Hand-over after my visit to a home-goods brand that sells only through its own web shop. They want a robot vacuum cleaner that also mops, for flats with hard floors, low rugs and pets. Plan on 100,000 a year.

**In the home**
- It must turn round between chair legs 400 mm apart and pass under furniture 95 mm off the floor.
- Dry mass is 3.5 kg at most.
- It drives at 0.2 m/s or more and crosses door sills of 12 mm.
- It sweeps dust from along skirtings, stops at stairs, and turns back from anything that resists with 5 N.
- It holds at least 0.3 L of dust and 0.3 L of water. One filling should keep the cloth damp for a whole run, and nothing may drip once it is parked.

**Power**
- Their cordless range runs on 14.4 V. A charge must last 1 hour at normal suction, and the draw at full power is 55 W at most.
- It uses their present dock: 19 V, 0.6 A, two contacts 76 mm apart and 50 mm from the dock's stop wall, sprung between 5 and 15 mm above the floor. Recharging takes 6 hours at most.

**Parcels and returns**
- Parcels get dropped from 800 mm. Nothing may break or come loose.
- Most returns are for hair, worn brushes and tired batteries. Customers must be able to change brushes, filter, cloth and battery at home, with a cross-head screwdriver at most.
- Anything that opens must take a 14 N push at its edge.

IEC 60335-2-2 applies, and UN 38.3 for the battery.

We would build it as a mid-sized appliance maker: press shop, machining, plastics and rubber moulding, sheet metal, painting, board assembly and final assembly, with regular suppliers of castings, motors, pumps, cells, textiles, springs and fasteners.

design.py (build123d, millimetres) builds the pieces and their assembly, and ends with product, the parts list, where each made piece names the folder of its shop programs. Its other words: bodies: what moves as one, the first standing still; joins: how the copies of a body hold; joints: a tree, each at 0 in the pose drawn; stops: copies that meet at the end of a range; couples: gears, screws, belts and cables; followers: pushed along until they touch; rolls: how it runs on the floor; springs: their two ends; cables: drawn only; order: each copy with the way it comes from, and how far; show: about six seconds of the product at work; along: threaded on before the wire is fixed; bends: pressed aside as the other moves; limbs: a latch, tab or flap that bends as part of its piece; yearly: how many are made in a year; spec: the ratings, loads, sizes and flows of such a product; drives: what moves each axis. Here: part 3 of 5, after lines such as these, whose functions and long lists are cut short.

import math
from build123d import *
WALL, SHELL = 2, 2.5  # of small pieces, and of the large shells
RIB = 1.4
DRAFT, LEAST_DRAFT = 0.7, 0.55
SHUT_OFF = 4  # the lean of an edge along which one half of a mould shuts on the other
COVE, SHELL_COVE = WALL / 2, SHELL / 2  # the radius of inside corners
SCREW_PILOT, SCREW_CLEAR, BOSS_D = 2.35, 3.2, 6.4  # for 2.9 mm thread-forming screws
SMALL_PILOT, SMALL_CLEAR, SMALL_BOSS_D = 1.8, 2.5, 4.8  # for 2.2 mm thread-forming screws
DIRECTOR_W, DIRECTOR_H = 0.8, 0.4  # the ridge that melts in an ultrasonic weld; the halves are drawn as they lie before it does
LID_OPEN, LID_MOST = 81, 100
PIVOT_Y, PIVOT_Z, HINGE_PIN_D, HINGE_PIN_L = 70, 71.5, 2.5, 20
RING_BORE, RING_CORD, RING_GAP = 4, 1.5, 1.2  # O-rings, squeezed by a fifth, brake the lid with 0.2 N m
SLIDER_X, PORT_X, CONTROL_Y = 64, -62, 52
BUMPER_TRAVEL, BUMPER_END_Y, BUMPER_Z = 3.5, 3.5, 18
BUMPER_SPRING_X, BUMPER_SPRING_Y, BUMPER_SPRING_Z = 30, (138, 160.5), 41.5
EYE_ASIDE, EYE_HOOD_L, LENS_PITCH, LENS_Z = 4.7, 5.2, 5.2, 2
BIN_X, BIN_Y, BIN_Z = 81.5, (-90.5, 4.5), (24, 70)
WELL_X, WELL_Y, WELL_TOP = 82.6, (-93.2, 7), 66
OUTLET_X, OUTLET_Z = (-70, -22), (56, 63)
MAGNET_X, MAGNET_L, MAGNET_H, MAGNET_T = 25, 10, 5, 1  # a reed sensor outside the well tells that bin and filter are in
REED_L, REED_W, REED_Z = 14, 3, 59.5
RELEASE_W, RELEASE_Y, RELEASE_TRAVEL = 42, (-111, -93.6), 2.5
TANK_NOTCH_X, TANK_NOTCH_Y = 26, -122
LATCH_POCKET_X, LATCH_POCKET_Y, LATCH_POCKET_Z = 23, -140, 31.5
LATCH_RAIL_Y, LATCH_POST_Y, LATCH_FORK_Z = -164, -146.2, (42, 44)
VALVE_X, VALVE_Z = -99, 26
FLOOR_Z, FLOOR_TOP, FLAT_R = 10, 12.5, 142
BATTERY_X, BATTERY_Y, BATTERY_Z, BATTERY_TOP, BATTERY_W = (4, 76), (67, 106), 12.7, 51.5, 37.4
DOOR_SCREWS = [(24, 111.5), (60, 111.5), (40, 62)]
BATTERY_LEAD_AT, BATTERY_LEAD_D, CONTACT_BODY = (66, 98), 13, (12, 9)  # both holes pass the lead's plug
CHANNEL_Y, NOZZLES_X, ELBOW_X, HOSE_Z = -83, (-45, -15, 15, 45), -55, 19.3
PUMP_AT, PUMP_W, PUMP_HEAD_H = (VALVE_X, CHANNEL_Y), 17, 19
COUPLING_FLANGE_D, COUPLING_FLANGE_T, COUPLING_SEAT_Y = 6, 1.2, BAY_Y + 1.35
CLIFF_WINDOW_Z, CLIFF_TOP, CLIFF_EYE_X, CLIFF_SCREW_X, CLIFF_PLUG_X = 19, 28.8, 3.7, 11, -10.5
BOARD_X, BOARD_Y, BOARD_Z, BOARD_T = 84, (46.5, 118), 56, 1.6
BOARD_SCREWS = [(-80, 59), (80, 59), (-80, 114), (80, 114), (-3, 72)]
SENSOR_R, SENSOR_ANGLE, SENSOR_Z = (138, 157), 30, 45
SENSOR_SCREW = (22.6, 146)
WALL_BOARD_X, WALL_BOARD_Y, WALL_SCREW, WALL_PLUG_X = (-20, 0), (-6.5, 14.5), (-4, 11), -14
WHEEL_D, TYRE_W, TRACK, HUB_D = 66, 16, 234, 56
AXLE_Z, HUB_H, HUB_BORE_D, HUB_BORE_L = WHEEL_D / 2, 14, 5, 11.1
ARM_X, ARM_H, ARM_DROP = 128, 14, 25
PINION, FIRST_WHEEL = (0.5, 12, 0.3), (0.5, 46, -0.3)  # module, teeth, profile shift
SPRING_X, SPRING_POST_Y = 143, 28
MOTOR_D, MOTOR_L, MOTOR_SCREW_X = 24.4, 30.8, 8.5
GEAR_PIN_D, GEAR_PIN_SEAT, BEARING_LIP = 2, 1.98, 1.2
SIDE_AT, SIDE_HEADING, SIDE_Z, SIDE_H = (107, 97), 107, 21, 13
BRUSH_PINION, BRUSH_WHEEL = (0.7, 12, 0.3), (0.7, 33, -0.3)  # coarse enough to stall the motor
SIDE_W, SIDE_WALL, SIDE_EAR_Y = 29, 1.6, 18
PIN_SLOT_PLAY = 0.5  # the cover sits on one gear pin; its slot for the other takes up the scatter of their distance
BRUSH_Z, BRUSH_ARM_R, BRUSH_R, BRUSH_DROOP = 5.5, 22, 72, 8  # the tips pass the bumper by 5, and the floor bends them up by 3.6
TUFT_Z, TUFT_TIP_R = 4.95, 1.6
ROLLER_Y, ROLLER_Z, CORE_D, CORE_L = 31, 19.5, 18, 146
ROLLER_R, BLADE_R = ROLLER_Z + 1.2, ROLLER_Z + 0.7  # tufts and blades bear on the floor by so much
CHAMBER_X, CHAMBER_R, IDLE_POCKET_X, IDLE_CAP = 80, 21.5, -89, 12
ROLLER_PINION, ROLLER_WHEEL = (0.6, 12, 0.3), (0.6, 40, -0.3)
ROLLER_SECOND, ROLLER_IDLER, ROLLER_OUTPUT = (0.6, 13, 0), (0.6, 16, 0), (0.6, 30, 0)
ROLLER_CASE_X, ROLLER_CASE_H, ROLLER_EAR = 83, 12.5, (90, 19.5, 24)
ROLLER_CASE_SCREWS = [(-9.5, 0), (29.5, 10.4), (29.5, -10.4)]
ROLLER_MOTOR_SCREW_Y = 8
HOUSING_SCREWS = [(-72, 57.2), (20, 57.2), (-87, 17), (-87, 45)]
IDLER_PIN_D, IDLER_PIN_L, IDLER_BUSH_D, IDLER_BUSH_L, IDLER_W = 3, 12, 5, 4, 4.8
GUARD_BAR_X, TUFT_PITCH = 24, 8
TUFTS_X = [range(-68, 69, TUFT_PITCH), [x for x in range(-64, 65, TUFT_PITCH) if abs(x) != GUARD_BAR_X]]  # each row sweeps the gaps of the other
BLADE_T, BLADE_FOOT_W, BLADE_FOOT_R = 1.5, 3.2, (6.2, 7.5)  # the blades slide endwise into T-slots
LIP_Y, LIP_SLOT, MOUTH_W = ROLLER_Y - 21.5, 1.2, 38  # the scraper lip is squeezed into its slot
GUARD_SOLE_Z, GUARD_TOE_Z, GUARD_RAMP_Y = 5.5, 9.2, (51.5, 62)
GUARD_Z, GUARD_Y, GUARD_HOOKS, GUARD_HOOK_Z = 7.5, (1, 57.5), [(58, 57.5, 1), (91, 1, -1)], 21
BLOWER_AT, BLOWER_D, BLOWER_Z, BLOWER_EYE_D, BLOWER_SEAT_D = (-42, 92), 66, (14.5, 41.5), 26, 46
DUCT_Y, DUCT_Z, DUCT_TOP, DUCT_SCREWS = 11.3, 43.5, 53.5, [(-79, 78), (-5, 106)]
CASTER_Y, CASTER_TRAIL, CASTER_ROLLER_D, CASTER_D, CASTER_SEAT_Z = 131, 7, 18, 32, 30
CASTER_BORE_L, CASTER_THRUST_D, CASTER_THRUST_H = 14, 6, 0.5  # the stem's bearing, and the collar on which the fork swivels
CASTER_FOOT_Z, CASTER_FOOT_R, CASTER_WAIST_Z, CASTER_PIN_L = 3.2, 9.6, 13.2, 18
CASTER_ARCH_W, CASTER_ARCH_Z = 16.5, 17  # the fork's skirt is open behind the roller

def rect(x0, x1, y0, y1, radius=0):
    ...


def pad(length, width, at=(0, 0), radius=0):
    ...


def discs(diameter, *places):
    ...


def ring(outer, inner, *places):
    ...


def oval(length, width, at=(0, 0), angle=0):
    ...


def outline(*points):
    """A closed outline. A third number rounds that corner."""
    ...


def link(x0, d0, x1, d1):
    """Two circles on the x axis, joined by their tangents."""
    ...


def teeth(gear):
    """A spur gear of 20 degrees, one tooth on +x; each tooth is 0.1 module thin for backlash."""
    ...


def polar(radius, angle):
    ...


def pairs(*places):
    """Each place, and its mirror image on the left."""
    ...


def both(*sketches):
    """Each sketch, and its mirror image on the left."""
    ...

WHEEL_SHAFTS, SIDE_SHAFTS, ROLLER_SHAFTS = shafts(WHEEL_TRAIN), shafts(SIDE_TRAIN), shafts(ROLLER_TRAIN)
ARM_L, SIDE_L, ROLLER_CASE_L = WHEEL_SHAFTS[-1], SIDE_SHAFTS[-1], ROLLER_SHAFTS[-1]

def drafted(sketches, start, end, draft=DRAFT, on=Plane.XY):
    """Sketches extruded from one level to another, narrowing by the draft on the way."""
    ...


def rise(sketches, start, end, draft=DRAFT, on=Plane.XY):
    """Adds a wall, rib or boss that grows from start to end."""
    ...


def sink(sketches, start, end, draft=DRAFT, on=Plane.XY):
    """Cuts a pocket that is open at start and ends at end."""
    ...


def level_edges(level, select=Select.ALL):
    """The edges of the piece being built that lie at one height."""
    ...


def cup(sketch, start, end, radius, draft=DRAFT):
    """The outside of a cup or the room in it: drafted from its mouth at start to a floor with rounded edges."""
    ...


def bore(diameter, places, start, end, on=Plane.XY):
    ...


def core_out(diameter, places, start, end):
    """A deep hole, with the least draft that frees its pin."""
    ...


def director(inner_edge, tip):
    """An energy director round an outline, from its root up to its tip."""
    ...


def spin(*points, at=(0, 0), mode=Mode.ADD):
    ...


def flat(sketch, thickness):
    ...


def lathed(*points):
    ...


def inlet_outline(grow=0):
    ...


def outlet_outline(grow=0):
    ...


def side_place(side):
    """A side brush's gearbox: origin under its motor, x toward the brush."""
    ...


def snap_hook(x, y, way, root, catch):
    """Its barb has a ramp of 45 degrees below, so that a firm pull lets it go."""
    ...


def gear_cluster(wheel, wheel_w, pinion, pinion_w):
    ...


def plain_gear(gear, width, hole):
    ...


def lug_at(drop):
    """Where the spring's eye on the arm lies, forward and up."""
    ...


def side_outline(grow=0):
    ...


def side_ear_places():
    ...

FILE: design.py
def make_side_gear_case():
    pins, cove = [(x, 0) for x in SIDE_SHAFTS[1:3]], SIDE_WALL / 2
    with BuildPart() as case:
        add(cup(side_outline(), SIDE_H, 0, 3 * cove))
        rise(oval(2 * SIDE_EAR_Y + 5.6, 5.6, (SIDE_L / 2, 0), 90), SIDE_H, 4)
        add(cup(side_outline(-SIDE_WALL), SIDE_H, 1.8, cove, 1), mode=Mode.SUBTRACT)
        rise(discs(13, (SIDE_L, 0)), 0, FLOOR_Z - SIDE_Z - 0.15, 1.2)
        fillet(level_edges(0, Select.LAST), cove)
        rise(discs(4.4, *pins), 0, -3.2)
        rise(discs(4.2, pins[0]), 1.8, 5.6)
        rise(discs(4.2, pins[1]), 1.8, 2.1, 0)
        core_out(9.99, [(SIDE_L, 0)], 1.8, -4.2)
        core_out(7.2, [(SIDE_L, 0)], FLOOR_Z - SIDE_Z - 1, 0)
        core_out(GEAR_PIN_D + 0.15, pins, 5.6, 0.8)
        bore(GEAR_PIN_SEAT, pins, 1, -2.2)
        core_out(SMALL_CLEAR + 0.1, side_ear_places(), SIDE_H, 3)
    return case.part


def make_side_gear_cover():
    with BuildPart() as cover:
        rise(side_outline() + oval(2 * SIDE_EAR_Y + 5.6, 5.6, (SIDE_L / 2, 0), 90), SIDE_H, SIDE_H + WALL, 0)
        rise(side_outline(-1.8) - side_outline(-3), SIDE_H, SIDE_H - 0.5, 0)
        rise(discs(4.4, (SIDE_SHAFTS[2], 0)), SIDE_H, 9)
        bore(GEAR_PIN_D + 0.05, [(SIDE_SHAFTS[2], 0)], 8, SIDE_H + 1)
        sink(oval(GEAR_PIN_D + PIN_SLOT_PLAY, GEAR_PIN_D + 0.05, (SIDE_SHAFTS[1], 0)), SIDE_H, SIDE_H + 1, 0)
        bore(6.5, [(0, 0)], SIDE_H, SIDE_H + WALL)
        bore(2.3, [(0, MOTOR_SCREW_X), (0, -MOTOR_SCREW_X)], SIDE_H, SIDE_H + WALL)
        bore(4.2, [(SIDE_L, 0)], SIDE_H, SIDE_H + WALL)
        bore(SMALL_CLEAR, side_ear_places(), SIDE_H, SIDE_H + WALL)
    return cover.part


def make_side_cluster():
    return gear_cluster(FIRST_WHEEL, 3, PINION, 3.5)


def make_brush_cluster():
    return gear_cluster(FIRST_WHEEL, 3, BRUSH_PINION, 3.5)


def make_brush_shaft():
    """The last gear with its shaft and square; z as in the gear case."""
    with BuildPart() as shaft:
        rise(teeth(BRUSH_WHEEL), 2.3, 5.3, 0)
        rise(discs(8), 2.3, 1.85, 0)
        rise(discs(5.9), 1.85, FLOOR_Z - SIDE_Z - 0.4, LEAST_DRAFT)
        rise(pad(4.26, 4.26, radius=0.6), FLOOR_Z - SIDE_Z - 0.4, BRUSH_Z - SIDE_Z, LEAST_DRAFT)
        rise(discs(4.2), 5.3, SIDE_H + 1.8)
        core_out(SMALL_PILOT, [(0, 0)], BRUSH_Z - SIDE_Z, 1)
    return shaft.part


def brush_arms():
    """The mouth of each tuft's hole, z along the tuft."""
    return [Rot(0, 0, a) * Pos(BRUSH_ARM_R, 0, TUFT_Z) * Rot(0, 90 + BRUSH_DROOP, 0) for a in (0, 120, 240)]


def brush_hub_blank():
    with BuildPart() as hub:
        rise(discs(18), BRUSH_Z, FLOOR_Z - 0.4, 3)
        rise(discs(18), BRUSH_Z, BRUSH_Z - 2.8, 40)
        for a in (0, 120, 240):
            rise(discs(4.6, (0, BRUSH_Z)), 7, BRUSH_ARM_R, 0, Plane.YZ.rotated((0, 0, a)))
        sink(ring(14.6, 8.6), FLOOR_Z, BRUSH_Z - 0.3)
        sink(pad(4.3, 4.3), FLOOR_Z, BRUSH_Z, 0)
        bore(SMALL_CLEAR, [(0, 0)], 0, BRUSH_Z)
        bore(4.8, [(0, 0)], 0, BRUSH_Z - 1.2)
    return hub.part


def make_brush_hub():
    with BuildPart() as hub:
        add(brush_hub_blank())
        with Locations(*brush_arms()):
            Cylinder(1.25, 16, mode=Mode.SUBTRACT)
    return hub.part


def make_side_tuft():
    length, droop = BRUSH_R - BRUSH_ARM_R, math.radians(BRUSH_DROOP)
    lift = (TUFT_TIP_R + 0.05 + length * math.sin(droop) - TUFT_Z) / math.cos(droop)
    with BuildPart() as tuft:
        rise(discs(2.6), 0, -7.5, 0)
        loft([Pos(-lift * k**2 * (3 - k) / 2, 0, length * k) * discs(2.6 + k * (2 * TUFT_TIP_R - 2.6)) for k in (0, 0.3, 0.65, 1)])
    return tuft.part


# ================================================================ roller
def chamber_section(grow):
    top, front = ROLLER_Z + CHAMBER_R + grow, ROLLER_Y + CHAMBER_R + grow
    return outline((WELL_Y[1] + SHELL, FLOOR_TOP), (front + 0.1, FLOOR_TOP), (front - 0.3, top, CHAMBER_R - 1 + grow), (WELL_Y[1] + SHELL, top))

def chamber(grow):
    """The room round the roller, grown by a wall."""
    with BuildPart() as body:
        rise(chamber_section(grow), -100, 100, 0, Plane.YZ)
        add(drafted(rect(-CHAMBER_X - grow, CHAMBER_X + grow, WELL_Y[1] + SHELL, 100), FLOOR_TOP, 60), mode=Mode.INTERSECT)
        roof = level_edges(ROLLER_Z + CHAMBER_R + grow)
        fillet(roof.filter_by(Axis.Y) + ([] if grow else roof.sort_by(Axis.Y)[:1]), SHELL_COVE + grow)  # at the ends and on down the front; inside, at the rear too
    return body.part


def bearing_slot():
    half, flare = 10.2, ROLLER_Z * math.tan(math.radians(SHUT_OFF))
    return discs(2 * half, (ROLLER_Y, ROLLER_Z)) + outline((ROLLER_Y - half - flare, 0), (ROLLER_Y + half + flare, 0), (ROLLER_Y + half, ROLLER_Z), (ROLLER_Y - half, ROLLER_Z))


def make_roller_housing():
    (y0, y1), half, roof = (WELL_Y[1], WELL_Y[1] + SHELL), IDLE_CAP / 2, ROLLER_Z + CHAMBER_R + SHELL
    with BuildPart() as housing:
        add(chamber(SHELL))
        rise(rect(-WELL_X - 1.6, WELL_X + 0.2, y0 - 0.8, y1 + 0.6), BIN_Z[0], WELL_TOP, LEAST_DRAFT)  # the well's front wall
        rise(outline((y1, roof - 1), (y1 + 2, roof - 1), (y1 + 2, roof - 0.1), (y1 + 0.3, roof, SHELL_COVE), (y1, roof + 2)), OUTLET_X[1] + 6, CHAMBER_X - 2, 0, Plane.YZ)  # rounds its foot, clear of the duct's gasket
        rise(rect(IDLE_POCKET_X - WALL, -CHAMBER_X, ROLLER_Y - half - 2.2, ROLLER_Y + half + 2.2), FLOOR_TOP, ROLLER_Z + half + WALL)
        ties = [pad(RIB, 5, (x, y - 2.5)) if y > ROLLER_Y + 20 else pad(RIB, 6, (x, y + math.copysign(4, ROLLER_Y - y))) for x, y in HOUSING_SCREWS]
        rise([discs(SMALL_BOSS_D + 0.4, p) + tie for p, tie in zip(HOUSING_SCREWS, ties)], FLOOR_TOP, FLOOR_TOP + 7)
        rise([rect(MAGNET_X + dx - 0.8, MAGNET_X + dx + 0.8, y1, y1 + REED_W + 0.6) for dx in (-4, 4)], ROLLER_Z + CHAMBER_R + 1, REED_Z, LEAST_DRAFT)  # for the reed sensor
        add(chamber(0), mode=Mode.SUBTRACT)
        sink(rect(IDLE_POCKET_X, -CHAMBER_X + 2, ROLLER_Y - half - 0.25, ROLLER_Y + half + 0.25), FLOOR_TOP, ROLLER_Z + half + 0.05)
        sink(bearing_slot(), CHAMBER_X - 1, CHAMBER_X + 3, 0, Plane.YZ)
        sink([inlet_outline(), outlet_outline()], -y0 + 1, -y1 - 0.8, 0, Plane.XZ)
        core_out(SMALL_PILOT, HOUSING_SCREWS, FLOOR_TOP, FLOOR_TOP + 5.6)
    return housing.part


def roller_case_outline(grow=0):
    return link(0, 26 + 2 * grow, ROLLER_SHAFTS[1], 30 + 2 * grow) + link(ROLLER_SHAFTS[1], 30 + 2 * grow, ROLLER_CASE_L, 23.4 + 2 * grow)


def make_roller_gear_case():
    """Origin on the motor's face, x down to the roller, z outboard."""
    pin = (ROLLER_SHAFTS[1], 0)
    ear_z, ear_x = ROLLER_EAR[0] - ROLLER_CASE_X, ROLLER_Z + ROLLER_CASE_L - ROLLER_EAR[2]
    with BuildPart() as case:
        rise(roller_case_outline(), ROLLER_CASE_H, 0)
        rise(rect(ear_x - 2.55, ear_x + 0.04, -ROLLER_EAR[1] - 4, ROLLER_EAR[1] + 4), ROLLER_CASE_H, ear_z - 4, LEAST_DRAFT)
        forks = [oval(12, SCREW_CLEAR, (side * ROLLER_EAR[1], ear_z - 6 + SCREW_CLEAR / 2), 90) for side in (1, -1)]
        sink(forks, ear_x - 3, ear_x + 1, 0, Plane.YZ)
        add(cup(roller_case_outline(-1.7), ROLLER_CASE_H, WALL, 0.8), mode=Mode.SUBTRACT)
        rise(discs(SMALL_BOSS_D, *ROLLER_CASE_SCREWS), WALL, ROLLER_CASE_H)
        rise(discs(19.8, (ROLLER_CASE_L, 0)), 0, -5 - BEARING_LIP)
        rise(discs(4.6, pin), WALL, 2.6, 0)
        core_out(16.03, [(ROLLER_CASE_L, 0)], WALL, -5)  # bearing 688, shut in by the shaft's collar
        bore(13.6, [(ROLLER_CASE_L, 0)], -5, -5 - BEARING_LIP)
        bore(10.1, [(0, 0)], 0, WALL)
        bore(2.8, [(0, ROLLER_MOTOR_SCREW_Y), (0, -ROLLER_MOTOR_SCREW_Y)], 0, WALL)
        bore(GEAR_PIN_SEAT, [pin], 3, 0.85)
        core_out(SMALL_PILOT, ROLLER_CASE_SCREWS, ROLLER_CASE_H, 3)
    return case.part


def make_roller_gear_cover():
    top = ROLLER_CASE_H + WALL
    with BuildPart() as cover:
        rise(roller_case_outline(), ROLLER_CASE_H, top, 0)
        rise(discs(5, (ROLLER_SHAFTS[1], 0)), top, top + 1.5, 0)
        rise(discs(7, (ROLLER_SHAFTS[2], 0)), top, top + 6)
        bore(GEAR_PIN_D + 0.05, [(ROLLER_SHAFTS[1], 0)], ROLLER_CASE_H, top + 0.5)
        bore(IDLER_PIN_D - 0.04, [(ROLLER_SHAFTS[2], 0)], ROLLER_CASE_H, top + 5)  # holds the idler's pin
        bore(6.15, [(ROLLER_CASE_L, 0)], ROLLER_CASE_H, top)
        bore(SMALL_CLEAR, ROLLER_CASE_SCREWS, ROLLER_CASE_H, top)
    return cover.part


def make_roller_pinion():
    return plain_gear(ROLLER_PINION, 4.5, 2.24)


def make_roller_cluster():
    return gear_cluster(ROLLER_WHEEL, 3.6, ROLLER_SECOND, 5.9)


def make_roller_idler():
    """It runs on an oiled bronze bush."""
    with BuildPart() as idler:
        add(plain_gear(ROLLER_IDLER, IDLER_W, IDLER_PIN_D + 0.4))
        bore(IDLER_BUSH_D - 0.08, [(0, 0)], 0, IDLER_BUSH_L)
    return idler.part


def make_roller_shaft():
    """The last gear with its journal and square; z as in the gear case."""
    with BuildPart() as shaft:
        rise(teeth(ROLLER_OUTPUT), 7.4, 12, 0)
        rise(discs(6), 12, ROLLER_CASE_H + WALL, 0)
        rise(discs(10.2), 7.4, 0)
        rise(discs(8.02), 0, -5.4, 0)
        rise(pad(5.5, 5.5, radius=0.4), -5.4, -12.5)
        sink(discs(3.6), ROLLER_CASE_H + WALL, -12.5, 1.5)
    return shaft.part


def core_section():
    (inner, outer), neck, foot = BLADE_FOOT_R, BLADE_T / 2 + 0.05, BLADE_FOOT_W / 2 + 0.1
    return ring(CORE_D, 10) - both(rect(inner, CORE_D, -neck, neck) + rect(inner - 0.1, outer + 0.05, -foot, foot))


def tuft_places():
    """Two chevron rows on the core, z outward."""
    return [Pos(0, 0, x) * Rot(0, 0, row + (abs(x) - 36) * 1.3) * Pos(CORE_D / 2, 0) * Rot(0, 90, 0) for row, places in zip((90, 270), TUFTS_X) for x in places]


def make_roller_core():
    with BuildPart() as core:
        extrude(core_section(), CORE_L / 2, both=True)
        with Locations(*tuft_places()):
            Cylinder(1.25, 5, mode=Mode.SUBTRACT)
    return core.part


def make_roller_tuft():
    return lathed((0, -2.4), (1.3, -2.4), (1.3, 0.3), (3, ROLLER_R - CORE_D / 2 - 0.3), (0, ROLLER_R - CORE_D / 2))


def make_roller_blade():
    """The plugs at the core's ends shut it in."""
    end, root = CORE_L / 2 - 0.2, BLADE_FOOT_R[0]
    leaf = outline((-end, root), (end, root), (end, CORE_D / 2 + 2), (end - 4, BLADE_R, 1), (4 - end, BLADE_R, 1), (-end, CORE_D / 2 + 2))
    with BuildPart() as blade:
        rise(leaf - both(rect(GUARD_BAR_X - 2, GUARD_BAR_X + 2, CORE_D / 2 + 1.5, 30, 0.8)), -BLADE_T / 2, BLADE_T / 2, 0)
        rise(rect(-end, end, *BLADE_FOOT_R), -BLADE_FOOT_W / 2, BLADE_FOOT_W / 2, 0)
    return blade.part


def make_drive_plug():
    with BuildPart() as plug:
        spin((0, -8), (4.6, -8), (4.88, -7.4), (4.97, 0), (11, 0), (11, 2), (0, 2))
        sink(pad(5.9, 5.9, radius=0.4), 2, -8, 1)
    return plug.part


def make_idle_plug():
    with BuildPart() as plug:
        spin((0, -8), (4.6, -8), (4.88, -7.4), (4.97, 0), (11, 0), (11, 2), (2.6, 2), (2.5, 3.2), (0, 3.2))
        bore(2.94, [(0, 0)], 3.5, -4.5)
    return plug.part


def make_idle_cap():
    with BuildPart() as cap:
        rise(pad(IDLE_CAP, IDLE_CAP, radius=1.5), 0, 7)
        bore(6.94, [(0, 0)], 0, 3)
        sink(discs(5.4), 3, 5.4, 0)
    return cap.part


def make_roller_guard():
    """Its front is a ramp that rides over sills."""
    mouth = pad(2 * CHAMBER_X - 4, MOUTH_W, (0, ROLLER_Y), 2)
    cap_end, (heel, toe) = -CORE_L / 2 - 10.6, GUARD_RAMP_Y
    with BuildPart() as guard:
        rise(rect(-100, 100, GUARD_Y[0], toe, 3), FLOOR_Z, GUARD_Z, 0)
        rise(rect(-CHAMBER_X, CHAMBER_X, LIP_Y - 3.5, toe - 2, 3), GUARD_Z, GUARD_SOLE_Z, 10)
        sink(outline((heel, GUARD_SOLE_Z), (toe, GUARD_TOE_Z), (toe, GUARD_SOLE_Z)), -100, 100, 0, Plane.YZ)
        sink([mouth, rect(CHAMBER_X - 4, 98.2, ROLLER_Y - 9, ROLLER_Y + 9)], FLOOR_Z, GUARD_SOLE_Z, 0)
        sink([pad(7, 7, DOOR_SCREWS[2], 2), *both(rect(GUARD_HOOKS[0][0] - 6, GUARD_HOOKS[0][0] + 6, GUARD_Y[1], toe))], FLOOR_Z, GUARD_SOLE_Z, 0)  # for the door's screw, and under the barbs
        rise(both(pad(1.6, MOUTH_W + 2, (GUARD_BAR_X, ROLLER_Y))), GUARD_SOLE_Z, GUARD_Z + 0.5, 0)
        sink(pad(2 * CHAMBER_X - 12, LIP_SLOT, (0, LIP_Y)), GUARD_SOLE_Z, GUARD_Z + 1, 0)
        rise([rect(cap_end + 0.5, -CHAMBER_X - 0.5, ROLLER_Y + dy - 0.8, ROLLER_Y + dy + 0.8) for dy in (-3, 3)], FLOOR_Z, ROLLER_Z - IDLE_CAP / 2 - 0.05)
        rise(rect(cap_end - 1.8, cap_end, ROLLER_Y - 5, ROLLER_Y + 5), FLOOR_Z, ROLLER_Z)  # locks the idle cap in
        bore(5, HOUSING_SCREWS, FLOOR_Z, GUARD_SOLE_Z)
        add([snap_hook(*hook, GUARD_Z + 1, GUARD_HOOK_Z) for hook in pairs(*GUARD_HOOKS)])
    return guard.part


def make_scraper_lip():
    return flat(pad(2 * CHAMBER_X - 12, GUARD_Z + 0.6, radius=0.5), BLADE_T)


# ================================================================ air duct and caster
DUCT_WALL, DUCT_SEAM_Z = 1.6, DUCT_Z + 1.5 + DIRECTOR_H


def duct_outline(grow=0):
    x, y = BLOWER_AT
    return outline((OUTLET_X[0] - 3 - grow, DUCT_Y), (OUTLET_X[1] + 3 + grow, DUCT_Y), (OUTLET_X[1] + 3 + grow, y + 20 + grow, 16 + grow), (OUTLET_X[0] - 3 - grow, y + 20 + grow, 16 + grow))


def duct_body(grow):
    mouth, low, high = DUCT_Y, DUCT_TOP - DUCT_WALL + grow, OUTLET_Z[1] + 1 + grow
    side = outline((mouth - 1, DUCT_Z), (200, DUCT_Z), (200, low), (BOARD_Y[0] - 4 + grow / 4, low, 12), (mouth + 8 + grow / 4, high, 12), (mouth - 1, high))
    plan = duct_outline(grow) + rect(OUTLET_X[0] - 3 - grow, OUTLET_X[1] + 3 + grow, mouth - 3, mouth)
    with BuildPart() as body:
        add(drafted(plan, DUCT_SEAM_Z, 70)[0] & drafted(side, -100, 0, 0, Plane.YZ)[0])
        fillet(level_edges(low).sort_by(Axis.Y)[-1], DUCT_WALL / 2 + grow)  # runs on round both sides, to the mouth
    return body.part


def make_air_duct():
    with BuildPart() as duct:
        add(duct_body(DUCT_WALL))
        sink(rect(-100, 0, 0, DUCT_Y - 0.1), 70, DUCT_Z, 0)
        add(duct_body(0), mode=Mode.SUBTRACT)
    return duct.part


def make_duct_floor():
    ears = [discs(8, p) + pad(abs(p[0] - BLOWER_AT[0]), 8, ((p[0] + BLOWER_AT[0]) / 2, p[1])) for p in DUCT_SCREWS]
    with BuildPart() as floor:
        rise(duct_outline(1.8) + discs(BLOWER_SEAT_D, BLOWER_AT) + ears, DUCT_Z, DUCT_Z + 1.5, 0)
        rise((duct_outline(-0.15) - duct_outline(-1.3)) & rect(-100, 0, DUCT_Y + 4, 200), DUCT_Z + 1.5, DUCT_Z + 2.5, 0)  # locates the duct for welding
        add(director(duct_outline((DUCT_WALL - DIRECTOR_W) / 2) + rect(OUTLET_X[0] - 3.4, OUTLET_X[1] + 3.4, DUCT_Y - 3, DUCT_Y), DUCT_SEAM_Z))
        sink(rect(-100, 0, 0, DUCT_Y), DUCT_Z, DUCT_SEAM_Z, 0)
        bore(BLOWER_EYE_D, [BLOWER_AT], DUCT_Z, DUCT_Z + 1.5)
        bore(SCREW_CLEAR, DUCT_SCREWS, DUCT_Z, DUCT_Z + 1.5)
    return floor.part


def make_duct_gasket():
    return flat(rect(OUTLET_X[0] - 5, OUTLET_X[1] + 5, DUCT_Z + 0.1, WELL_TOP, 1) - rect(OUTLET_X[0] - 1, OUTLET_X[1] + 1, DUCT_Z + 3, OUTLET_Z[1], 1), 2)


def make_blower_ring():
    return flat(ring(44, 30), 3)


def make_battery_pad():
    return flat(pad(50, 28, radius=2), 2)


def caster_arch():
    return drafted(rect(-CASTER_ARCH_W / 2, CASTER_ARCH_W / 2, -CASTER_D / 2 - 3, -CASTER_TRAIL - 3), CASTER_FOOT_Z - 1, CASTER_ARCH_Z, SHUT_OFF)[0]


def make_caster_fork():
    """Its underside is a cone about the roller: it carries on the chassis's ramp, and hands a sill to the roller 3 mm above the floor."""
    foot, waist, axle = CASTER_FOOT_Z, CASTER_WAIST_Z, (-CASTER_TRAIL, CASTER_ROLLER_D / 2)
    reach = CASTER_D / 2 + CASTER_TRAIL + 0.2
    with BuildPart() as fork:
        add(cup(discs(CASTER_D), waist, 24, COVE + WALL, 1))
        rise(discs(CASTER_D), waist, foot, 1)
        rise(discs(9), 24, CASTER_SEAT_Z - CASTER_THRUST_H)
        fillet(level_edges(24, Select.LAST), COVE)
        rise(discs(CASTER_THRUST_D), CASTER_SEAT_Z - CASTER_THRUST_H, CASTER_SEAT_Z)
        sink(discs(CASTER_D - 3.5), foot, 22, 1)
        sink(pad(CASTER_D + 2, 4, (0, axle[0])), foot, axle[1] + 2)  # the pin goes in through these notches
        add(caster_arch(), mode=Mode.SUBTRACT)
        add([cheek & drafted(discs(CASTER_D - 2), 23, foot)[0] for cheek in drafted(both(rect(6.7, CASTER_PIN_L / 2, -20, 20)), 22, foot, LEAST_DRAFT)])
        fillet(level_edges(22), COVE)
        spin((CASTER_FOOT_R, foot), (reach, waist), (reach, foot), at=(0, axle[0]), mode=Mode.SUBTRACT)
        bore(3.92, [(0, 0)], 22, CASTER_SEAT_Z)
        bore(2.44, [axle], -10, 10, Plane.YZ)
    return fork.part


def make_caster_roller():
    r = CASTER_ROLLER_D / 2
    with BuildPart() as roller:
        with BuildSketch(Plane.XZ):
            with BuildLine():
                ThreePointArc((r - 1.2, -6), (r, 0), (r - 1.2, 6))
                Polyline((r - 1.2, 6), (r - 2.8, 6), (r - 3, 1.2), (3.2, 1.2), (3, 6.5), (1.35, 6.5), (1.35, -6.5), (3, -6.5), (3.2, -1.2), (r - 3, -1.2), (r - 2.8, -6), (r - 1.2, -6))
            make_face()
        revolve(axis=Axis.Z)
    return roller.part


STEM_GROOVE, STEM_GROOVE_D, STEM_L = (CASTER_BORE_L + 8.2, CASTER_BORE_L + 8.85), 3.2, CASTER_BORE_L + 10.5  # for the E-clip DIN 6799
STEM_PROFILE = [(0, -1.5), (3.3, -1.5), (3.5, -1.3), (3.5, 0), (2, 0), (2, STEM_L - 0.4), (1.7, STEM_L), (0, STEM_L)]


def make_caster_stem():
    """z = 0 is the underside of the head."""
    with BuildPart() as stem:
        spin(*STEM_PROFILE)
        sink(ring(6, STEM_GROOVE_D), *STEM_GROOVE, 0)
    return stem.part


# ================================================================ springs and boards
def coil(outer, wire, length):
    return flat(ring(outer, outer - 2 * wire), length)


WHEEL_SPRING, BUMPER_SPRING = (7.1, 0.9, SPRING_POST_Y - lug_at(0)[0] - 7), (6, 0.5, BUMPER_SPRING_Y[1] - BUMPER_SPRING_Y[0] + 0.3)  # outside, wire, fitted length
RELEASE_SPRING, LATCH_SPRING = (5, 0.45, RELEASE_Y[1] - TANK_NOTCH_Y - 4.6), (7.4, 0.55, LATCH_FORK_Z[0] - LATCH_POCKET_Z)


def make_wheel_spring():
    return coil(*WHEEL_SPRING)


def make_bumper_spring():
    return coil(*BUMPER_SPRING)


def make_release_spring():
    return coil(*RELEASE_SPRING)


def make_latch_spring():
    return coil(*LATCH_SPRING)


SLIDE_PINS = [(SLIDER_X + dx, CONTROL_Y) for dx in (-4.7, 0, 4.7)]
ENCODER_TABS, ENCODER_L = [(0, 9), (0, -9)], 21


def main_board_outline():
    return rect(-BOARD_X, BOARD_X, *BOARD_Y, 3)


def make_main_board():
    with BuildPart() as board:
        extrude(main_board_outline(), BOARD_T)
        bore(SCREW_CLEAR, BOARD_SCREWS, 0, BOARD_T)
        bore(BATTERY_LEAD_D, [BATTERY_LEAD_AT], 0, BOARD_T)
        bore(1.6, SLIDE_PINS, 0, BOARD_T)
    return board.part


def sensor_board_outline():
    wedge = outline((0, 0), polar(200, 90 - SENSOR_ANGLE), (0, 200), polar(200, 90 + SENSOR_ANGLE))
    return ring(2 * SENSOR_R[1], 2 * SENSOR_R[0]) & wedge


def make_sensor_board():
    with BuildPart() as board:
        extrude(sensor_board_outline(), BOARD_T)
        bore(SCREW_CLEAR, pairs(SENSOR_SCREW), 0, BOARD_T)
    return board.part


def wall_board_outline():
    return rect(*WALL_BOARD_X, *WALL_BOARD_Y, 0.5)


def make_wall_board():
    with BuildPart() as board:
        extrude(wall_board_outline(), BOARD_T)
        bore(SMALL_CLEAR, [WALL_SCREW], 0, BOARD_T)
    return board.part


def make_eye_hood():
    """It slides onto a board's edge, z along the beam, y up from the board's face."""
    lenses, under, half = pairs((LENS_PITCH / 2, LENS_Z)), -BOARD_T - 1.4, LENS_PITCH + 0.5
    with BuildPart() as hood:
        rise(rect(-half, half, under, LENS_Z + 3.4, 1), 0, -EYE_HOOD_L)
        rise(rect(-half, half, under, LENS_Z + 3.4, 1), 0, 1.4)
        rise(oval(LENS_PITCH + 5.6, 5.6, (0, LENS_Z)), 1.4, 4)
        sink([rect(x - 1.9, x + 1.9, -1, y + 2.2) for x, y in lenses] + [rect(-half - 1, half + 1, -BOARD_T - 0.1, 0.1)], -EYE_HOOD_L, 0, LEAST_DRAFT)
        core_out(3.3, lenses, 4, 0)
    return hood.part


def cliff_board_outline():
    return rect(-14.5, CLIFF_SCREW_X + 3.5, -6, 6, 1)


def make_cliff_board():
    with BuildPart() as board:
        extrude(cliff_board_outline(), BOARD_T)
        bore(SMALL_CLEAR, [(CLIFF_SCREW_X, 0)], 0, BOARD_T)
    return board.part


def encoder_board_outline():
    return discs(26) + rect(0, ENCODER_L, -8, 8, 1)


def make_encoder_board():
    with BuildPart() as board:
        extrude(encoder_board_outline(), BOARD_T)
        bore(4, [(0, 0)], 0, BOARD_T)
        bore(1.8, ENCODER_TABS, 0, BOARD_T)
    return board.part


# ================================================================ bought parts
def screw(d, length, head_d, head_h, point):
    with BuildPart() as part:
        spin((0, -length), (d / 2 * (0.2 if point > 1 else 0.75), -length), (d / 2, point - length), (d / 2, 0), (head_d / 2, 0), (head_d / 2, head_h * 0.55), (head_d * 0.33, head_h), (0, head_h))
        sink([pad(head_d * 0.55, d * 0.22), pad(d * 0.22, head_d * 0.55)], head_h, head_h * 0.3, 0)
    return part.part


def tapping_screw(d, length):
    return screw(d, length, 1.9 * d, 0.83 * d, 0.8 * d)


def dowel(d, length):
    c = d / 10
    return lathed((0, 0), (d / 2 - c, 0), (d / 2, c), (d / 2, length - c), (d / 2 - c, length), (0, length))


def countersunk_screw(d, length):
    """z = 0 is the top of its head."""
    head = 0.9 * d
    with BuildPart() as part:
        spin((0, -length), (d / 10, -length), (d / 2, 0.8 * d - length), (d / 2, d / 2 - head - 0.1), (head, -0.1), (head, 0), (0, 0))
        sink([pad(head, d * 0.22), pad(d * 0.22, head)], 0, -0.9, 0)
    return part.part


def make_idler_pin():
    r, journal = IDLER_PIN_D / 2, IDLER_W + 0.4
    return lathed((0, -0.6), (2.5, -0.6), (2.5, 0), (r - 0.02, 0), (r - 0.02, journal), (r, journal + 0.2), (r, IDLER_PIN_L - 0.3), (r - 0.3, IDLER_PIN_L), (0, IDLER_PIN_L))


def tube(outer, inner, length):
    return flat(ring(outer, inner), length)


def bearing(bore_d, outer, width, inner_ring):
    """Inner and outer ring of a deep-groove ball bearing."""
    return tube(inner_ring, bore_d, width), tube(outer, inner_ring + 0.1, width)


def make_e_clip():
    return flat(ring(7, 3.2) - outline((0, 1.3), (5, 2.2), (5, -2.2), (0, -1.3)), 0.6)


def motor_can(d, length, boss_d, shaft_d, screw_at, thread, tabs, tab_l):
    with BuildPart() as can:
        spin((0, 0), (d / 2, 0, 0.9), (d / 2, 4 - length), (d / 2 - 0.4, 4 - length), (d / 2 - 0.4, -length), (3.2, -length), (3.2, -length - 1.5), (0, -length - 1.5))
        rise(discs(boss_d), 0, 1.7, 0)
        rise([pad(1.5, 0.4, p) for p in tabs], -length, -length - tab_l, 0)
        bore(shaft_d + 0.04, [(0, 0)], 2, -length - 2)
        bore(thread, [(0, screw_at), (0, -screw_at)], 0, -3)
    return can.part


def motor_shaft(d, start, end):
    return lathed((0, start), (d / 2, start), (d / 2, end - 0.2), (d / 2 - 0.2, end), (0, end))


def make_blower_housing():
    r, high = BLOWER_D / 2, BLOWER_Z[1] - BLOWER_Z[0]
    with BuildPart() as housing:
        spin((0, 0), (22, 0), (23, 9), (r, 9, 1.5), (r, high, 1.5), (0, high))
        rise(rect(-r, -r + 18, 0, 21, 1), 9, high, 0)
        sink(discs(BLOWER_D - 3) + rect(-r + 1.5, -r + 16.5, 0, 22), 10.5, high - 1.5, 0)
        bore(BLOWER_EYE_D, [(0, 0)], high, high - 2)
        bore(3.06, [(0, 0)], 11, 2)
    return housing.part


def make_blower_impeller():
    with BuildPart() as impeller:
        spin((0, 2.1), (1.5, 2.1), (1.5, 11), (26, 11), (26, 12), (6, 12.5), (2.5, 17), (0, 17))
        rise([Rot(0, 0, a) * Pos(18, 0) * Rot(0, 0, 35) * pad(16, 0.9) for a in range(0, 360, 40)], 11.5, 24.5, 0)
    return impeller.part


def make_battery():
    """Four 18650 cells in a sleeve, with their protection board at one end and three contact pads on top."""
    with BuildPart() as pack:
        rise(pad(BATTERY_W, BATTERY_W, radius=9.2), -35, 35, 0, Plane.YZ)
    return pack.part


def make_battery_contact():
    """Its flange lies under the roof of the bay, at z = 0; its three leaves are drawn pressed onto the pack."""
    with BuildPart() as block:
        rise(pad(*CONTACT_BODY), 0, WALL + 0.5, 0)
        rise(pad(CONTACT_BODY[0] + 3, CONTACT_BODY[1] + 4, radius=1), 0, -0.8, 0)
        rise([pad(2, 3, (x, -4.5)) for x in (-4, 0, 4)], -0.8, BATTERY_Z + BATTERY_W - BATTERY_TOP, 0)
    return block.part


def make_pump():
    with BuildPart() as pump:
        rise(pad(PUMP_W, PUMP_W, radius=1.5), 0, PUMP_HEAD_H, 0)
        rise(discs(15.5) & pad(12, 16), PUMP_HEAD_H, 42, 0)
        rise(discs(3, (0, VALVE_Z - FLOOR_TOP)), 0, PUMP_W / 2 + 4.5, 0, Plane.XZ)
        rise(discs(3, (0, HOSE_Z - FLOOR_TOP)), 0, PUMP_W / 2 + 5, 0, Plane.YZ)
        bore(1.6, [(0, VALVE_Z - FLOOR_TOP)], 0, 20, Plane.XZ)
        bore(1.6, [(0, HOSE_Z - FLOOR_TOP)], 0, 20, Plane.YZ)
        bore(10, [(0, 0)], 4, 16)
    return pump.part


def make_coupling():
    """A hose connector; its flange sits in the wall at z = 0, the hose holds it there, and +z runs into the tank."""
    r, t = COUPLING_FLANGE_D / 2, COUPLING_FLANGE_T
    return lathed((0.8, -7.3), (1.2, -7.3), (1.65, -5), (1.5, -5), (1.5, 0), (r, 0), (r, t), (1.5, t), (1.5, t + 5), (1.1, t + 6.5), (0.8, t + 6.5))


def make_friction_ring():
    with BuildPart() as o_ring:
        Torus((RING_BORE + RING_CORD) / 2, RING_CORD / 2)
    return o_ring.part


def make_elbow():
    with BuildPart() as elbow:
        rise(pad(4.6, 4.6), -2.6, 2.3, 0)
        rise(discs(3), -2.6, -5.6, 0)
        rise(discs(3), 0, -8, 0, Plane.YZ)
        bore(1.6, [(0, 0)], 0.8, -6)
        bore(1.6, [(0, 0)], 0, -9, Plane.YZ)
    return elbow.part


# ================================================================ bought units
DC_MOTOR_D = 27.7  # can diameter
DC_MOTOR_FLATS = []  # thickness over the can's flats; none if it is round
DC_MOTOR_BODY = 37.8  # length of the can and its end cap
DC_MOTOR_CAP = 5.5  # length of the end cap
DC_MOTOR_TABS = 5  # length of the terminals behind it
DC_MOTOR_SHAFT = 2.3  # shaft diameter, round
DC_MOTOR_SHAFT_L = 12  # shaft's end from the front
DC_MOTOR_BOSS = 10  # boss round the shaft, diameter
DC_MOTOR_BOSS_H = 2  # boss height
DC_MOTOR_SCREWS = [-8, 8]  # threads in the front from the middle, along x; none if it is clamped
DC_MOTOR_THREAD = 2.5  # their thread
DC_MOTOR_VENTS = []  # cooling windows in the can, height; none if closed


def dc_motor_helper(width, top, length):
    with BuildSketch(Plane.XY.offset(top)) as outline:
        Circle(width / 2)
        for flats in DC_MOTOR_FLATS:
            Rectangle(width + 1, flats + width - DC_MOTOR_D, mode=Mode.INTERSECT)
    return extrude(outline.sketch, -length)


def make_dc_motor_motor():
    top = Align.CENTER, Align.CENTER, Align.MAX
    with BuildPart() as motor:
        add(dc_motor_helper(DC_MOTOR_D, 0, DC_MOTOR_BODY - DC_MOTOR_CAP))
        fillet(motor.faces().sort_by(Axis.Z)[-1].edges(), 0.9)  # the can is drawn from sheet
        add(dc_motor_helper(DC_MOTOR_D - 1, DC_MOTOR_CAP - DC_MOTOR_BODY, DC_MOTOR_CAP))  # plastic end cap
        Cylinder(DC_MOTOR_BOSS / 2, DC_MOTOR_BOSS_H, align=(Align.CENTER, Align.CENTER, Align.MIN))
        Cylinder(DC_MOTOR_SHAFT / 2 + 0.02, 2 * DC_MOTOR_BOSS_H + 2, mode=Mode.SUBTRACT)
        with Locations((0, 0, -DC_MOTOR_BODY)):
            Cylinder(DC_MOTOR_BOSS / 2, DC_MOTOR_TABS / 2, align=top)  # rear bearing
        with Locations((-DC_MOTOR_D * 0.33, 0, -DC_MOTOR_BODY), (DC_MOTOR_D * 0.33, 0, -DC_MOTOR_BODY)):
            Box(0.4, DC_MOTOR_D * 0.1, DC_MOTOR_TABS, align=top)  # terminals
        for x in DC_MOTOR_SCREWS:
            with Locations((x, 0, 0)):
                Cylinder(DC_MOTOR_THREAD / 2, 6, mode=Mode.SUBTRACT)
        for high in DC_MOTOR_VENTS:
            with Locations((0, DC_MOTOR_D / 2, -high), (0, -DC_MOTOR_D / 2, -high)):
                Box(DC_MOTOR_D * 0.35, 4, high, mode=Mode.SUBTRACT)
    return motor.part


def make_dc_motor_shaft():
    with BuildPart() as shaft:
        with Locations((0, 0, -DC_MOTOR_BOSS_H - 0.9)):
            Cylinder(DC_MOTOR_SHAFT / 2, DC_MOTOR_SHAFT_L + DC_MOTOR_BOSS_H + 0.9, align=(Align.CENTER, Align.CENTER, Align.MIN))
        chamfer(shaft.edges().group_by(Axis.Z)[-1], 0.2)
    return shaft.part


SPEAKER_D = 20  # outside diameter
SPEAKER_H = 4  # depth over all
SPEAKER_RIM = 1.6  # width of the gasket on the rim
SPEAKER_RIM_H = 0.5  # gasket thickness
SPEAKER_TRAY = 2  # basket depth, rim to floor
SPEAKER_FLOOR = 14.6  # diameter of the basket's floor
SPEAKER_CUP = 10  # magnet cup diameter
SPEAKER_VENT = 1.6  # vents in the floor


def make_speaker_basket():
    a, b, g = SPEAKER_D / 2 - SPEAKER_RIM - 0.8, SPEAKER_FLOOR / 2, -SPEAKER_RIM_H
    with BuildPart() as basket:
        with BuildSketch(Plane.XZ):  # 0.5 mm sheet, pressed to a tray with a flat rim
            with BuildLine():
                Polyline((0, -SPEAKER_TRAY), (b, -SPEAKER_TRAY), (a, g), (SPEAKER_D / 2, g), (SPEAKER_D / 2, g - 0.5), (a + 0.5, g - 0.5), (b + 0.4, -SPEAKER_TRAY - 0.5), (0, -SPEAKER_TRAY - 0.5), close=True)
            make_face()
        revolve(axis=Axis.Z)
        with PolarLocations((SPEAKER_CUP + SPEAKER_FLOOR) / 4, 6):
            Cylinder(SPEAKER_VENT / 2, 100, mode=Mode.SUBTRACT)
        with Locations((0, 0, -SPEAKER_H)):
            Cylinder(SPEAKER_CUP / 2, SPEAKER_H - SPEAKER_TRAY, align=(Align.CENTER, Align.CENTER, Align.MIN))  # the magnet in its cup
        fillet(basket.edges().group_by(Axis.Z)[0], 0.5)
    return basket.part


def make_speaker_cone():
    a, g, c = SPEAKER_D / 2 - SPEAKER_RIM, -SPEAKER_RIM_H, SPEAKER_CUP * 0.36
    roll, low = 0.07 * SPEAKER_D, -SPEAKER_TRAY + 0.6
    with BuildPart() as cone:
        with BuildSketch(Plane.XZ):  # rim, roll, cone and dome: one curve drawn twice, 0.25 mm apart
            with BuildLine():
                for up in (0, 0.25):
                    Line((a - 0.02, g + up), (a - 0.8, g + up))
                    ThreePointArc((a - 0.8, g + up), (a - 0.8 - roll / 2, g + up + 0.1 * roll), (a - 0.8 - roll, g + up))
                    Line((a - 0.8 - roll, g + up), (c, low + up))
                    ThreePointArc((c, low + up), (c / 2, low + up + 0.19 * c), (0, low + up + 0.25 * c))
                Line((a - 0.02, g), (a - 0.02, g + 0.25))
                Line((0, low + 0.25 * c), (0, low + 0.25 * c + 0.25))
            make_face()
        revolve(axis=Axis.Z)
    return cone.part


def make_speaker_gasket():
    with BuildPart() as gasket:
        Cylinder(SPEAKER_D / 2, SPEAKER_RIM_H, align=(Align.CENTER, Align.CENTER, Align.MAX))
        Cylinder(SPEAKER_D / 2 - SPEAKER_RIM, SPEAKER_RIM_H, align=(Align.CENTER, Align.CENTER, Align.MAX), mode=Mode.SUBTRACT)
    return gasket.part


def make_speaker_terminals():
    wide = (SPEAKER_FLOOR - SPEAKER_CUP) / 2 - 0.6
    with BuildPart() as terminals:
        with Locations((0, -(SPEAKER_FLOOR + SPEAKER_CUP) / 4, -SPEAKER_TRAY - 0.5)):
            Box(SPEAKER_CUP * 0.38, wide, 0.6, align=(Align.CENTER, Align.CENTER, Align.MAX))
        with Locations((-SPEAKER_CUP * 0.1, -(SPEAKER_FLOOR + SPEAKER_CUP) / 4, -SPEAKER_TRAY - 1.1), (SPEAKER_CUP * 0.1, -(SPEAKER_FLOOR + SPEAKER_CUP) / 4, -SPEAKER_TRAY - 1.1)):
            Cylinder(min(wide, SPEAKER_CUP * 0.2) * 0.4, 0.2, align=(Align.CENTER, Align.CENTER, Align.MAX))  # solder
    return terminals.part


SLIDE_SWITCH_L = 12.7  # body length along the travel
SLIDE_SWITCH_W = 6.9  # body width
SLIDE_SWITCH_H = 8  # body height, along the lever
SLIDE_SWITCH_TURN = 0  # 0: lever up from the board, 90: lever level with the board
SLIDE_SWITCH_MID = 4.0  # height of the body's middle above the board
SLIDE_SWITCH_LEVER = 4  # how far the lever stands out
SLIDE_SWITCH_LEVER_X = 4  # lever size along the travel
SLIDE_SWITCH_LEVER_Y = 3  # lever size across
SLIDE_SWITCH_TRAVEL = 4  # travel from one position to the next
SLIDE_SWITCH_WAYS = 2  # positions
SLIDE_SWITCH_PINS = [[-4.7, 0], [0, 0], [4.7, 0]]  # pins' places on the board, x and y
SLIDE_SWITCH_PEGS = []  # x of the frame's solder legs, if it has them
SLIDE_SWITCH_PIN = 1.2  # pin width


def make_slide_switch_body():
    run = SLIDE_SWITCH_TRAVEL * (SLIDE_SWITCH_WAYS - 1)
    with BuildPart() as body:
        with Locations(Location((0, 0, SLIDE_SWITCH_MID), (SLIDE_SWITCH_TURN, 0, 0))):
            Box(SLIDE_SWITCH_L - 0.4, SLIDE_SWITCH_W - 0.4, SLIDE_SWITCH_H)  # base
            with Locations((0, 0, 0.4)):
                Box(SLIDE_SWITCH_L, SLIDE_SWITCH_W, SLIDE_SWITCH_H - 0.8)  # steel frame folded round it
            with Locations((0, 0, SLIDE_SWITCH_H / 2)):
                Box(SLIDE_SWITCH_LEVER_X + run + 0.2, SLIDE_SWITCH_LEVER_Y + 0.2, 2, mode=Mode.SUBTRACT)
        with Locations(*[(x, y, -1.2) for x, y in SLIDE_SWITCH_PINS]):
            Box(SLIDE_SWITCH_PIN, 0.4, 4)
        for x in SLIDE_SWITCH_PEGS:
            with Locations((x, 0, -1)):
                Box(0.3, 1.1, 4)
    return body.part


def make_slide_switch_lever():
    with BuildPart() as lever:
        with Locations(Location((-SLIDE_SWITCH_TRAVEL * (SLIDE_SWITCH_WAYS - 1) / 2, 0, SLIDE_SWITCH_MID), (SLIDE_SWITCH_TURN, 0, 0))):
            with Locations((0, 0, SLIDE_SWITCH_H / 2 - 0.95)):
                Box(SLIDE_SWITCH_LEVER_X, SLIDE_SWITCH_LEVER_Y, SLIDE_SWITCH_LEVER + 0.95, align=(Align.CENTER, Align.CENTER, Align.MIN))
    return lever.part


TACT_SWITCH_W = 6  # body, both ways
TACT_SWITCH_H = 5  # height of the button's top over the board
TACT_SWITCH_HB = 3.5  # height of the body over the board
TACT_SWITCH_BUTTON = 3.5  # button diameter
TACT_SWITCH_RIM = 5  # height of the button's round part; below H if a square head for a cap stands on it
TACT_SWITCH_SQ = 0.0  # side of the square head, 0 if none
TACT_SWITCH_PX = 8  # terminals apart along x, middle of hole or pad
TACT_SWITCH_PY = 4.5  # terminals apart along y
TACT_SWITCH_LEG = 0.7  # terminal width
TACT_SWITCH_PIN = 0  # terminal length below the board's top, 0 for surface mount
TACT_SWITCH_SPAN = 9  # width over the terminals

def make_tact_switch_body():
    side, pin = TACT_SWITCH_W / 2, TACT_SWITCH_PX / 2
    leg = [(side - 0.3, 1), (side - 0.3, 1.3), (side + 0.7, 1.3), (side + 0.7, 0.3), (TACT_SWITCH_SPAN / 2, 0.3), (TACT_SWITCH_SPAN / 2, 0), (side + 0.4, 0), (side + 0.4, 1)]
    if TACT_SWITCH_PIN:  # kinked, so that it holds in the board until it is soldered
        leg = [(side - 0.3, 1), (side - 0.3, 1.3), (pin + 0.15, 1.3), (pin + 0.15, 0), (TACT_SWITCH_SPAN / 2, -1), (pin + 0.15, -2), (pin + 0.1, -TACT_SWITCH_PIN),
               (pin - 0.1, -TACT_SWITCH_PIN), (pin - 0.15, -2), (TACT_SWITCH_SPAN / 2 - 0.3, -1), (pin - 0.15, 0), (pin - 0.15, 1)]
    with BuildPart() as body:
        with Locations((0, 0, (TACT_SWITCH_HB - 0.4) / 2)):
            Box(TACT_SWITCH_W, TACT_SWITCH_W, TACT_SWITCH_HB - 0.4)
        with Locations((0, 0, TACT_SWITCH_HB - 0.2)):
            Box(TACT_SWITCH_W - 0.3, TACT_SWITCH_W - 0.3, 0.4)  # the steel cover
        with Locations(*[(s * 0.38 * TACT_SWITCH_W, t * 0.38 * TACT_SWITCH_W, TACT_SWITCH_HB + 0.1) for s in (-1, 1) for t in (-1, 1)]):
            Cylinder(0.07 * TACT_SWITCH_W, 0.2)  # the pegs that rivet it on
        with Locations((0, 0, TACT_SWITCH_HB)):
            Cylinder(TACT_SWITCH_BUTTON / 2 + 0.1, 2.6, mode=Mode.SUBTRACT)
        for y in (-TACT_SWITCH_PY / 2, TACT_SWITCH_PY / 2):
            with BuildSketch(Plane.XZ.offset(y)):
                with BuildLine():
                    Polyline(*leg, close=True)
                make_face()
                mirror(about=Plane.YZ)
            extrude(amount=TACT_SWITCH_LEG / 2, both=True)
    return body.part


def make_tact_switch_button():
    with BuildPart() as button:
        with Locations((0, 0, TACT_SWITCH_HB - 0.8)):
            Cylinder(TACT_SWITCH_BUTTON / 2, TACT_SWITCH_RIM - TACT_SWITCH_HB + 0.8, align=(Align.CENTER, Align.CENTER, Align.MIN))
        chamfer(button.faces().sort_by(Axis.Z)[-1].edges(), 0.15)
        if TACT_SWITCH_SQ:
            with Locations((0, 0, (TACT_SWITCH_RIM + TACT_SWITCH_H) / 2)):
                Box(TACT_SWITCH_SQ, TACT_SWITCH_SQ, TACT_SWITCH_H - TACT_SWITCH_RIM)  # a cap presses onto it
    return button.part


SUB_MICROSWITCH_LEVER_HX = -5.4  # lever's hinge along x
SUB_MICROSWITCH_LEVER_HY = 5.3  # lever's hinge above the mounting holes
SUB_MICROSWITCH_LEVER_REACH = 10.8  # lever's length from its hinge
SUB_MICROSWITCH_LEVER_LIFT = 12.5  # lever's slope at rest
SUB_MICROSWITCH_LEVER_WIDE = 3.2  # lever width
SUB_MICROSWITCH_LEVER_ROLLER = 0  # roller diameter, 0 for a plain lever
SUB_MICROSWITCH_LEVER_RISE = 0  # roller's axis above the lever
SUB_MICROSWITCH_LEVER_L = 12.8  # case length
SUB_MICROSWITCH_LEVER_H = 6.5  # case height
SUB_MICROSWITCH_LEVER_T = 5.8  # case thickness
SUB_MICROSWITCH_LEVER_BELOW = 1.5  # mounting holes above the case's foot
SUB_MICROSWITCH_LEVER_PITCH = 6.5  # between the mounting holes
SUB_MICROSWITCH_LEVER_HOLE = 2  # mounting hole
SUB_MICROSWITCH_LEVER_PX = -1.5  # plunger from the middle, along x
SUB_MICROSWITCH_LEVER_PD = 1.6  # plunger diameter
SUB_MICROSWITCH_LEVER_TX = [-5.08, 0, 5.08]  # terminals along x
SUB_MICROSWITCH_LEVER_TERM_W = 1.2  # terminal width
SUB_MICROSWITCH_LEVER_TERM_L = 3.5  # terminal length
SUB_MICROSWITCH_LEVER_TERM_T = 0.5  # terminal thickness
SUB_MICROSWITCH_LEVER_EYE = 0  # hole in the terminal, 0 for none


def make_sub_microswitch_lever_case():
    top = SUB_MICROSWITCH_LEVER_H - SUB_MICROSWITCH_LEVER_BELOW
    with BuildPart() as case:
        with Locations((0, top - SUB_MICROSWITCH_LEVER_H / 2, SUB_MICROSWITCH_LEVER_T / 2)):
            Box(SUB_MICROSWITCH_LEVER_L, SUB_MICROSWITCH_LEVER_H, SUB_MICROSWITCH_LEVER_T)
        chamfer(case.edges().filter_by(Axis.Z), 0.4)
        with Locations((-SUB_MICROSWITCH_LEVER_PITCH / 2, 0, SUB_MICROSWITCH_LEVER_T / 2), (SUB_MICROSWITCH_LEVER_PITCH / 2, 0, SUB_MICROSWITCH_LEVER_T / 2)):
            Cylinder(SUB_MICROSWITCH_LEVER_HOLE / 2, SUB_MICROSWITCH_LEVER_T, mode=Mode.SUBTRACT)
        with Locations((SUB_MICROSWITCH_LEVER_PX, top - 1.4, SUB_MICROSWITCH_LEVER_T / 2)):
            Box(SUB_MICROSWITCH_LEVER_PD + 0.9, 2.8, SUB_MICROSWITCH_LEVER_PD + 0.1, mode=Mode.SUBTRACT)  # the plunger's guide
        with Locations((SUB_MICROSWITCH_LEVER_HX, SUB_MICROSWITCH_LEVER_HY, SUB_MICROSWITCH_LEVER_T / 2)):
            Cylinder(0.65, SUB_MICROSWITCH_LEVER_WIDE + 0.2, mode=Mode.SUBTRACT)  # groove for the lever's hinge
        with BuildSketch(Plane.XY.offset(SUB_MICROSWITCH_LEVER_T - 1.2)):
            with Locations((0, top - SUB_MICROSWITCH_LEVER_H / 2)):
                Rectangle(SUB_MICROSWITCH_LEVER_L, SUB_MICROSWITCH_LEVER_H)
                Rectangle(SUB_MICROSWITCH_LEVER_L - 0.4, SUB_MICROSWITCH_LEVER_H - 0.4, mode=Mode.SUBTRACT)
        extrude(amount=0.15, mode=Mode.SUBTRACT)  # joint of case and cover
    return case.part


def make_sub_microswitch_lever_lever():
    under = (SUB_MICROSWITCH_LEVER_PX - SUB_MICROSWITCH_LEVER_HX) * math.tan(math.radians(SUB_MICROSWITCH_LEVER_LIFT)) + SUB_MICROSWITCH_LEVER_HY  # the lever's height over the plunger
    foot = SUB_MICROSWITCH_LEVER_H - SUB_MICROSWITCH_LEVER_BELOW - 1
    with BuildPart() as lever:
        with Locations(Location((SUB_MICROSWITCH_LEVER_HX, SUB_MICROSWITCH_LEVER_HY, SUB_MICROSWITCH_LEVER_T / 2), (0, 0, SUB_MICROSWITCH_LEVER_LIFT))):
            Cylinder(0.6, SUB_MICROSWITCH_LEVER_WIDE)  # rolled end, the hinge
            with Locations((SUB_MICROSWITCH_LEVER_REACH / 2, 0, 0)):
                Box(SUB_MICROSWITCH_LEVER_REACH, 0.3, SUB_MICROSWITCH_LEVER_WIDE)
            if SUB_MICROSWITCH_LEVER_ROLLER:
                with Locations((SUB_MICROSWITCH_LEVER_REACH, SUB_MICROSWITCH_LEVER_RISE / 2 + 0.3, SUB_MICROSWITCH_LEVER_WIDE / 2 - 0.15), (SUB_MICROSWITCH_LEVER_REACH, SUB_MICROSWITCH_LEVER_RISE / 2 + 0.3, 0.15 - SUB_MICROSWITCH_LEVER_WIDE / 2)):
                    Box(2, SUB_MICROSWITCH_LEVER_RISE + 0.9, 0.3)  # ears
                with Locations((SUB_MICROSWITCH_LEVER_REACH, SUB_MICROSWITCH_LEVER_RISE, 0)):
                    Cylinder(SUB_MICROSWITCH_LEVER_ROLLER / 2, SUB_MICROSWITCH_LEVER_WIDE - 0.6)
                    Cylinder(0.6, SUB_MICROSWITCH_LEVER_WIDE + 0.4)
        with Locations(Location((SUB_MICROSWITCH_LEVER_PX, (under - 0.1 + foot) / 2, SUB_MICROSWITCH_LEVER_T / 2), (90, 0, 0))):
            Cylinder(SUB_MICROSWITCH_LEVER_PD / 2, under - 0.1 - foot)  # the plunger, which follows the lever
    return lever.part


def make_sub_microswitch_lever_terminals():
    with BuildPart() as tabs:
        with Locations(*[(x, -SUB_MICROSWITCH_LEVER_BELOW - SUB_MICROSWITCH_LEVER_TERM_L / 2, SUB_MICROSWITCH_LEVER_T / 2) for x in SUB_MICROSWITCH_LEVER_TX]):
            Box(SUB_MICROSWITCH_LEVER_TERM_T, SUB_MICROSWITCH_LEVER_TERM_L, SUB_MICROSWITCH_LEVER_TERM_W)
        if SUB_MICROSWITCH_LEVER_EYE:
            with Locations(*[Location((x, -SUB_MICROSWITCH_LEVER_BELOW - SUB_MICROSWITCH_LEVER_TERM_L + 2.2, SUB_MICROSWITCH_LEVER_T / 2), (0, 90, 0)) for x in SUB_MICROSWITCH_LEVER_TX]):
                Cylinder(SUB_MICROSWITCH_LEVER_EYE / 2, 2, mode=Mode.SUBTRACT)
    return tabs.part


# ================================================================ where the pieces stand
SIDES = (1, -1)  # right, left
FLIP = Rot(180, 0, 0)
ALONG_X, ALONG_Y, TOWARD_REAR = Plane.YZ.location, Rot(-90, 0, 0), Plane.XZ.location
LID_SWING = Pos(0, PIVOT_Y, PIVOT_Z) * Rot(-LID_OPEN, 0, 0)
BUMPER = Pos(0, BUMPER_TRAVEL)
BOARD_TOP = BOARD_Z + BOARD_T
ARMS = [Plane((side * ARM_X, -ARM_L, AXLE_Z), x_dir=(0, 1, 0), z_dir=(side, 0, 0)).location for side in SIDES]
SIDE_DRIVES = [side_place(side) for side in SIDES]
ROLLER_DRIVE = Plane((ROLLER_CASE_X, ROLLER_Y, ROLLER_Z + ROLLER_CASE_L), x_dir=(0, 0, -1), z_dir=(1, 0, 0)).location
HUB_Z = TRACK / 2 - TYRE_W / 2 - ARM_X
ENCODER_Z = -MOTOR_L - 1.5
BRUSH_TURNS = (90, 0)  # how each brush sits on its square
SWITCH_HINGE = (SUB_MICROSWITCH_LEVER_HX, SUB_MICROSWITCH_LEVER_HY, SUB_MICROSWITCH_LEVER_T / 2)
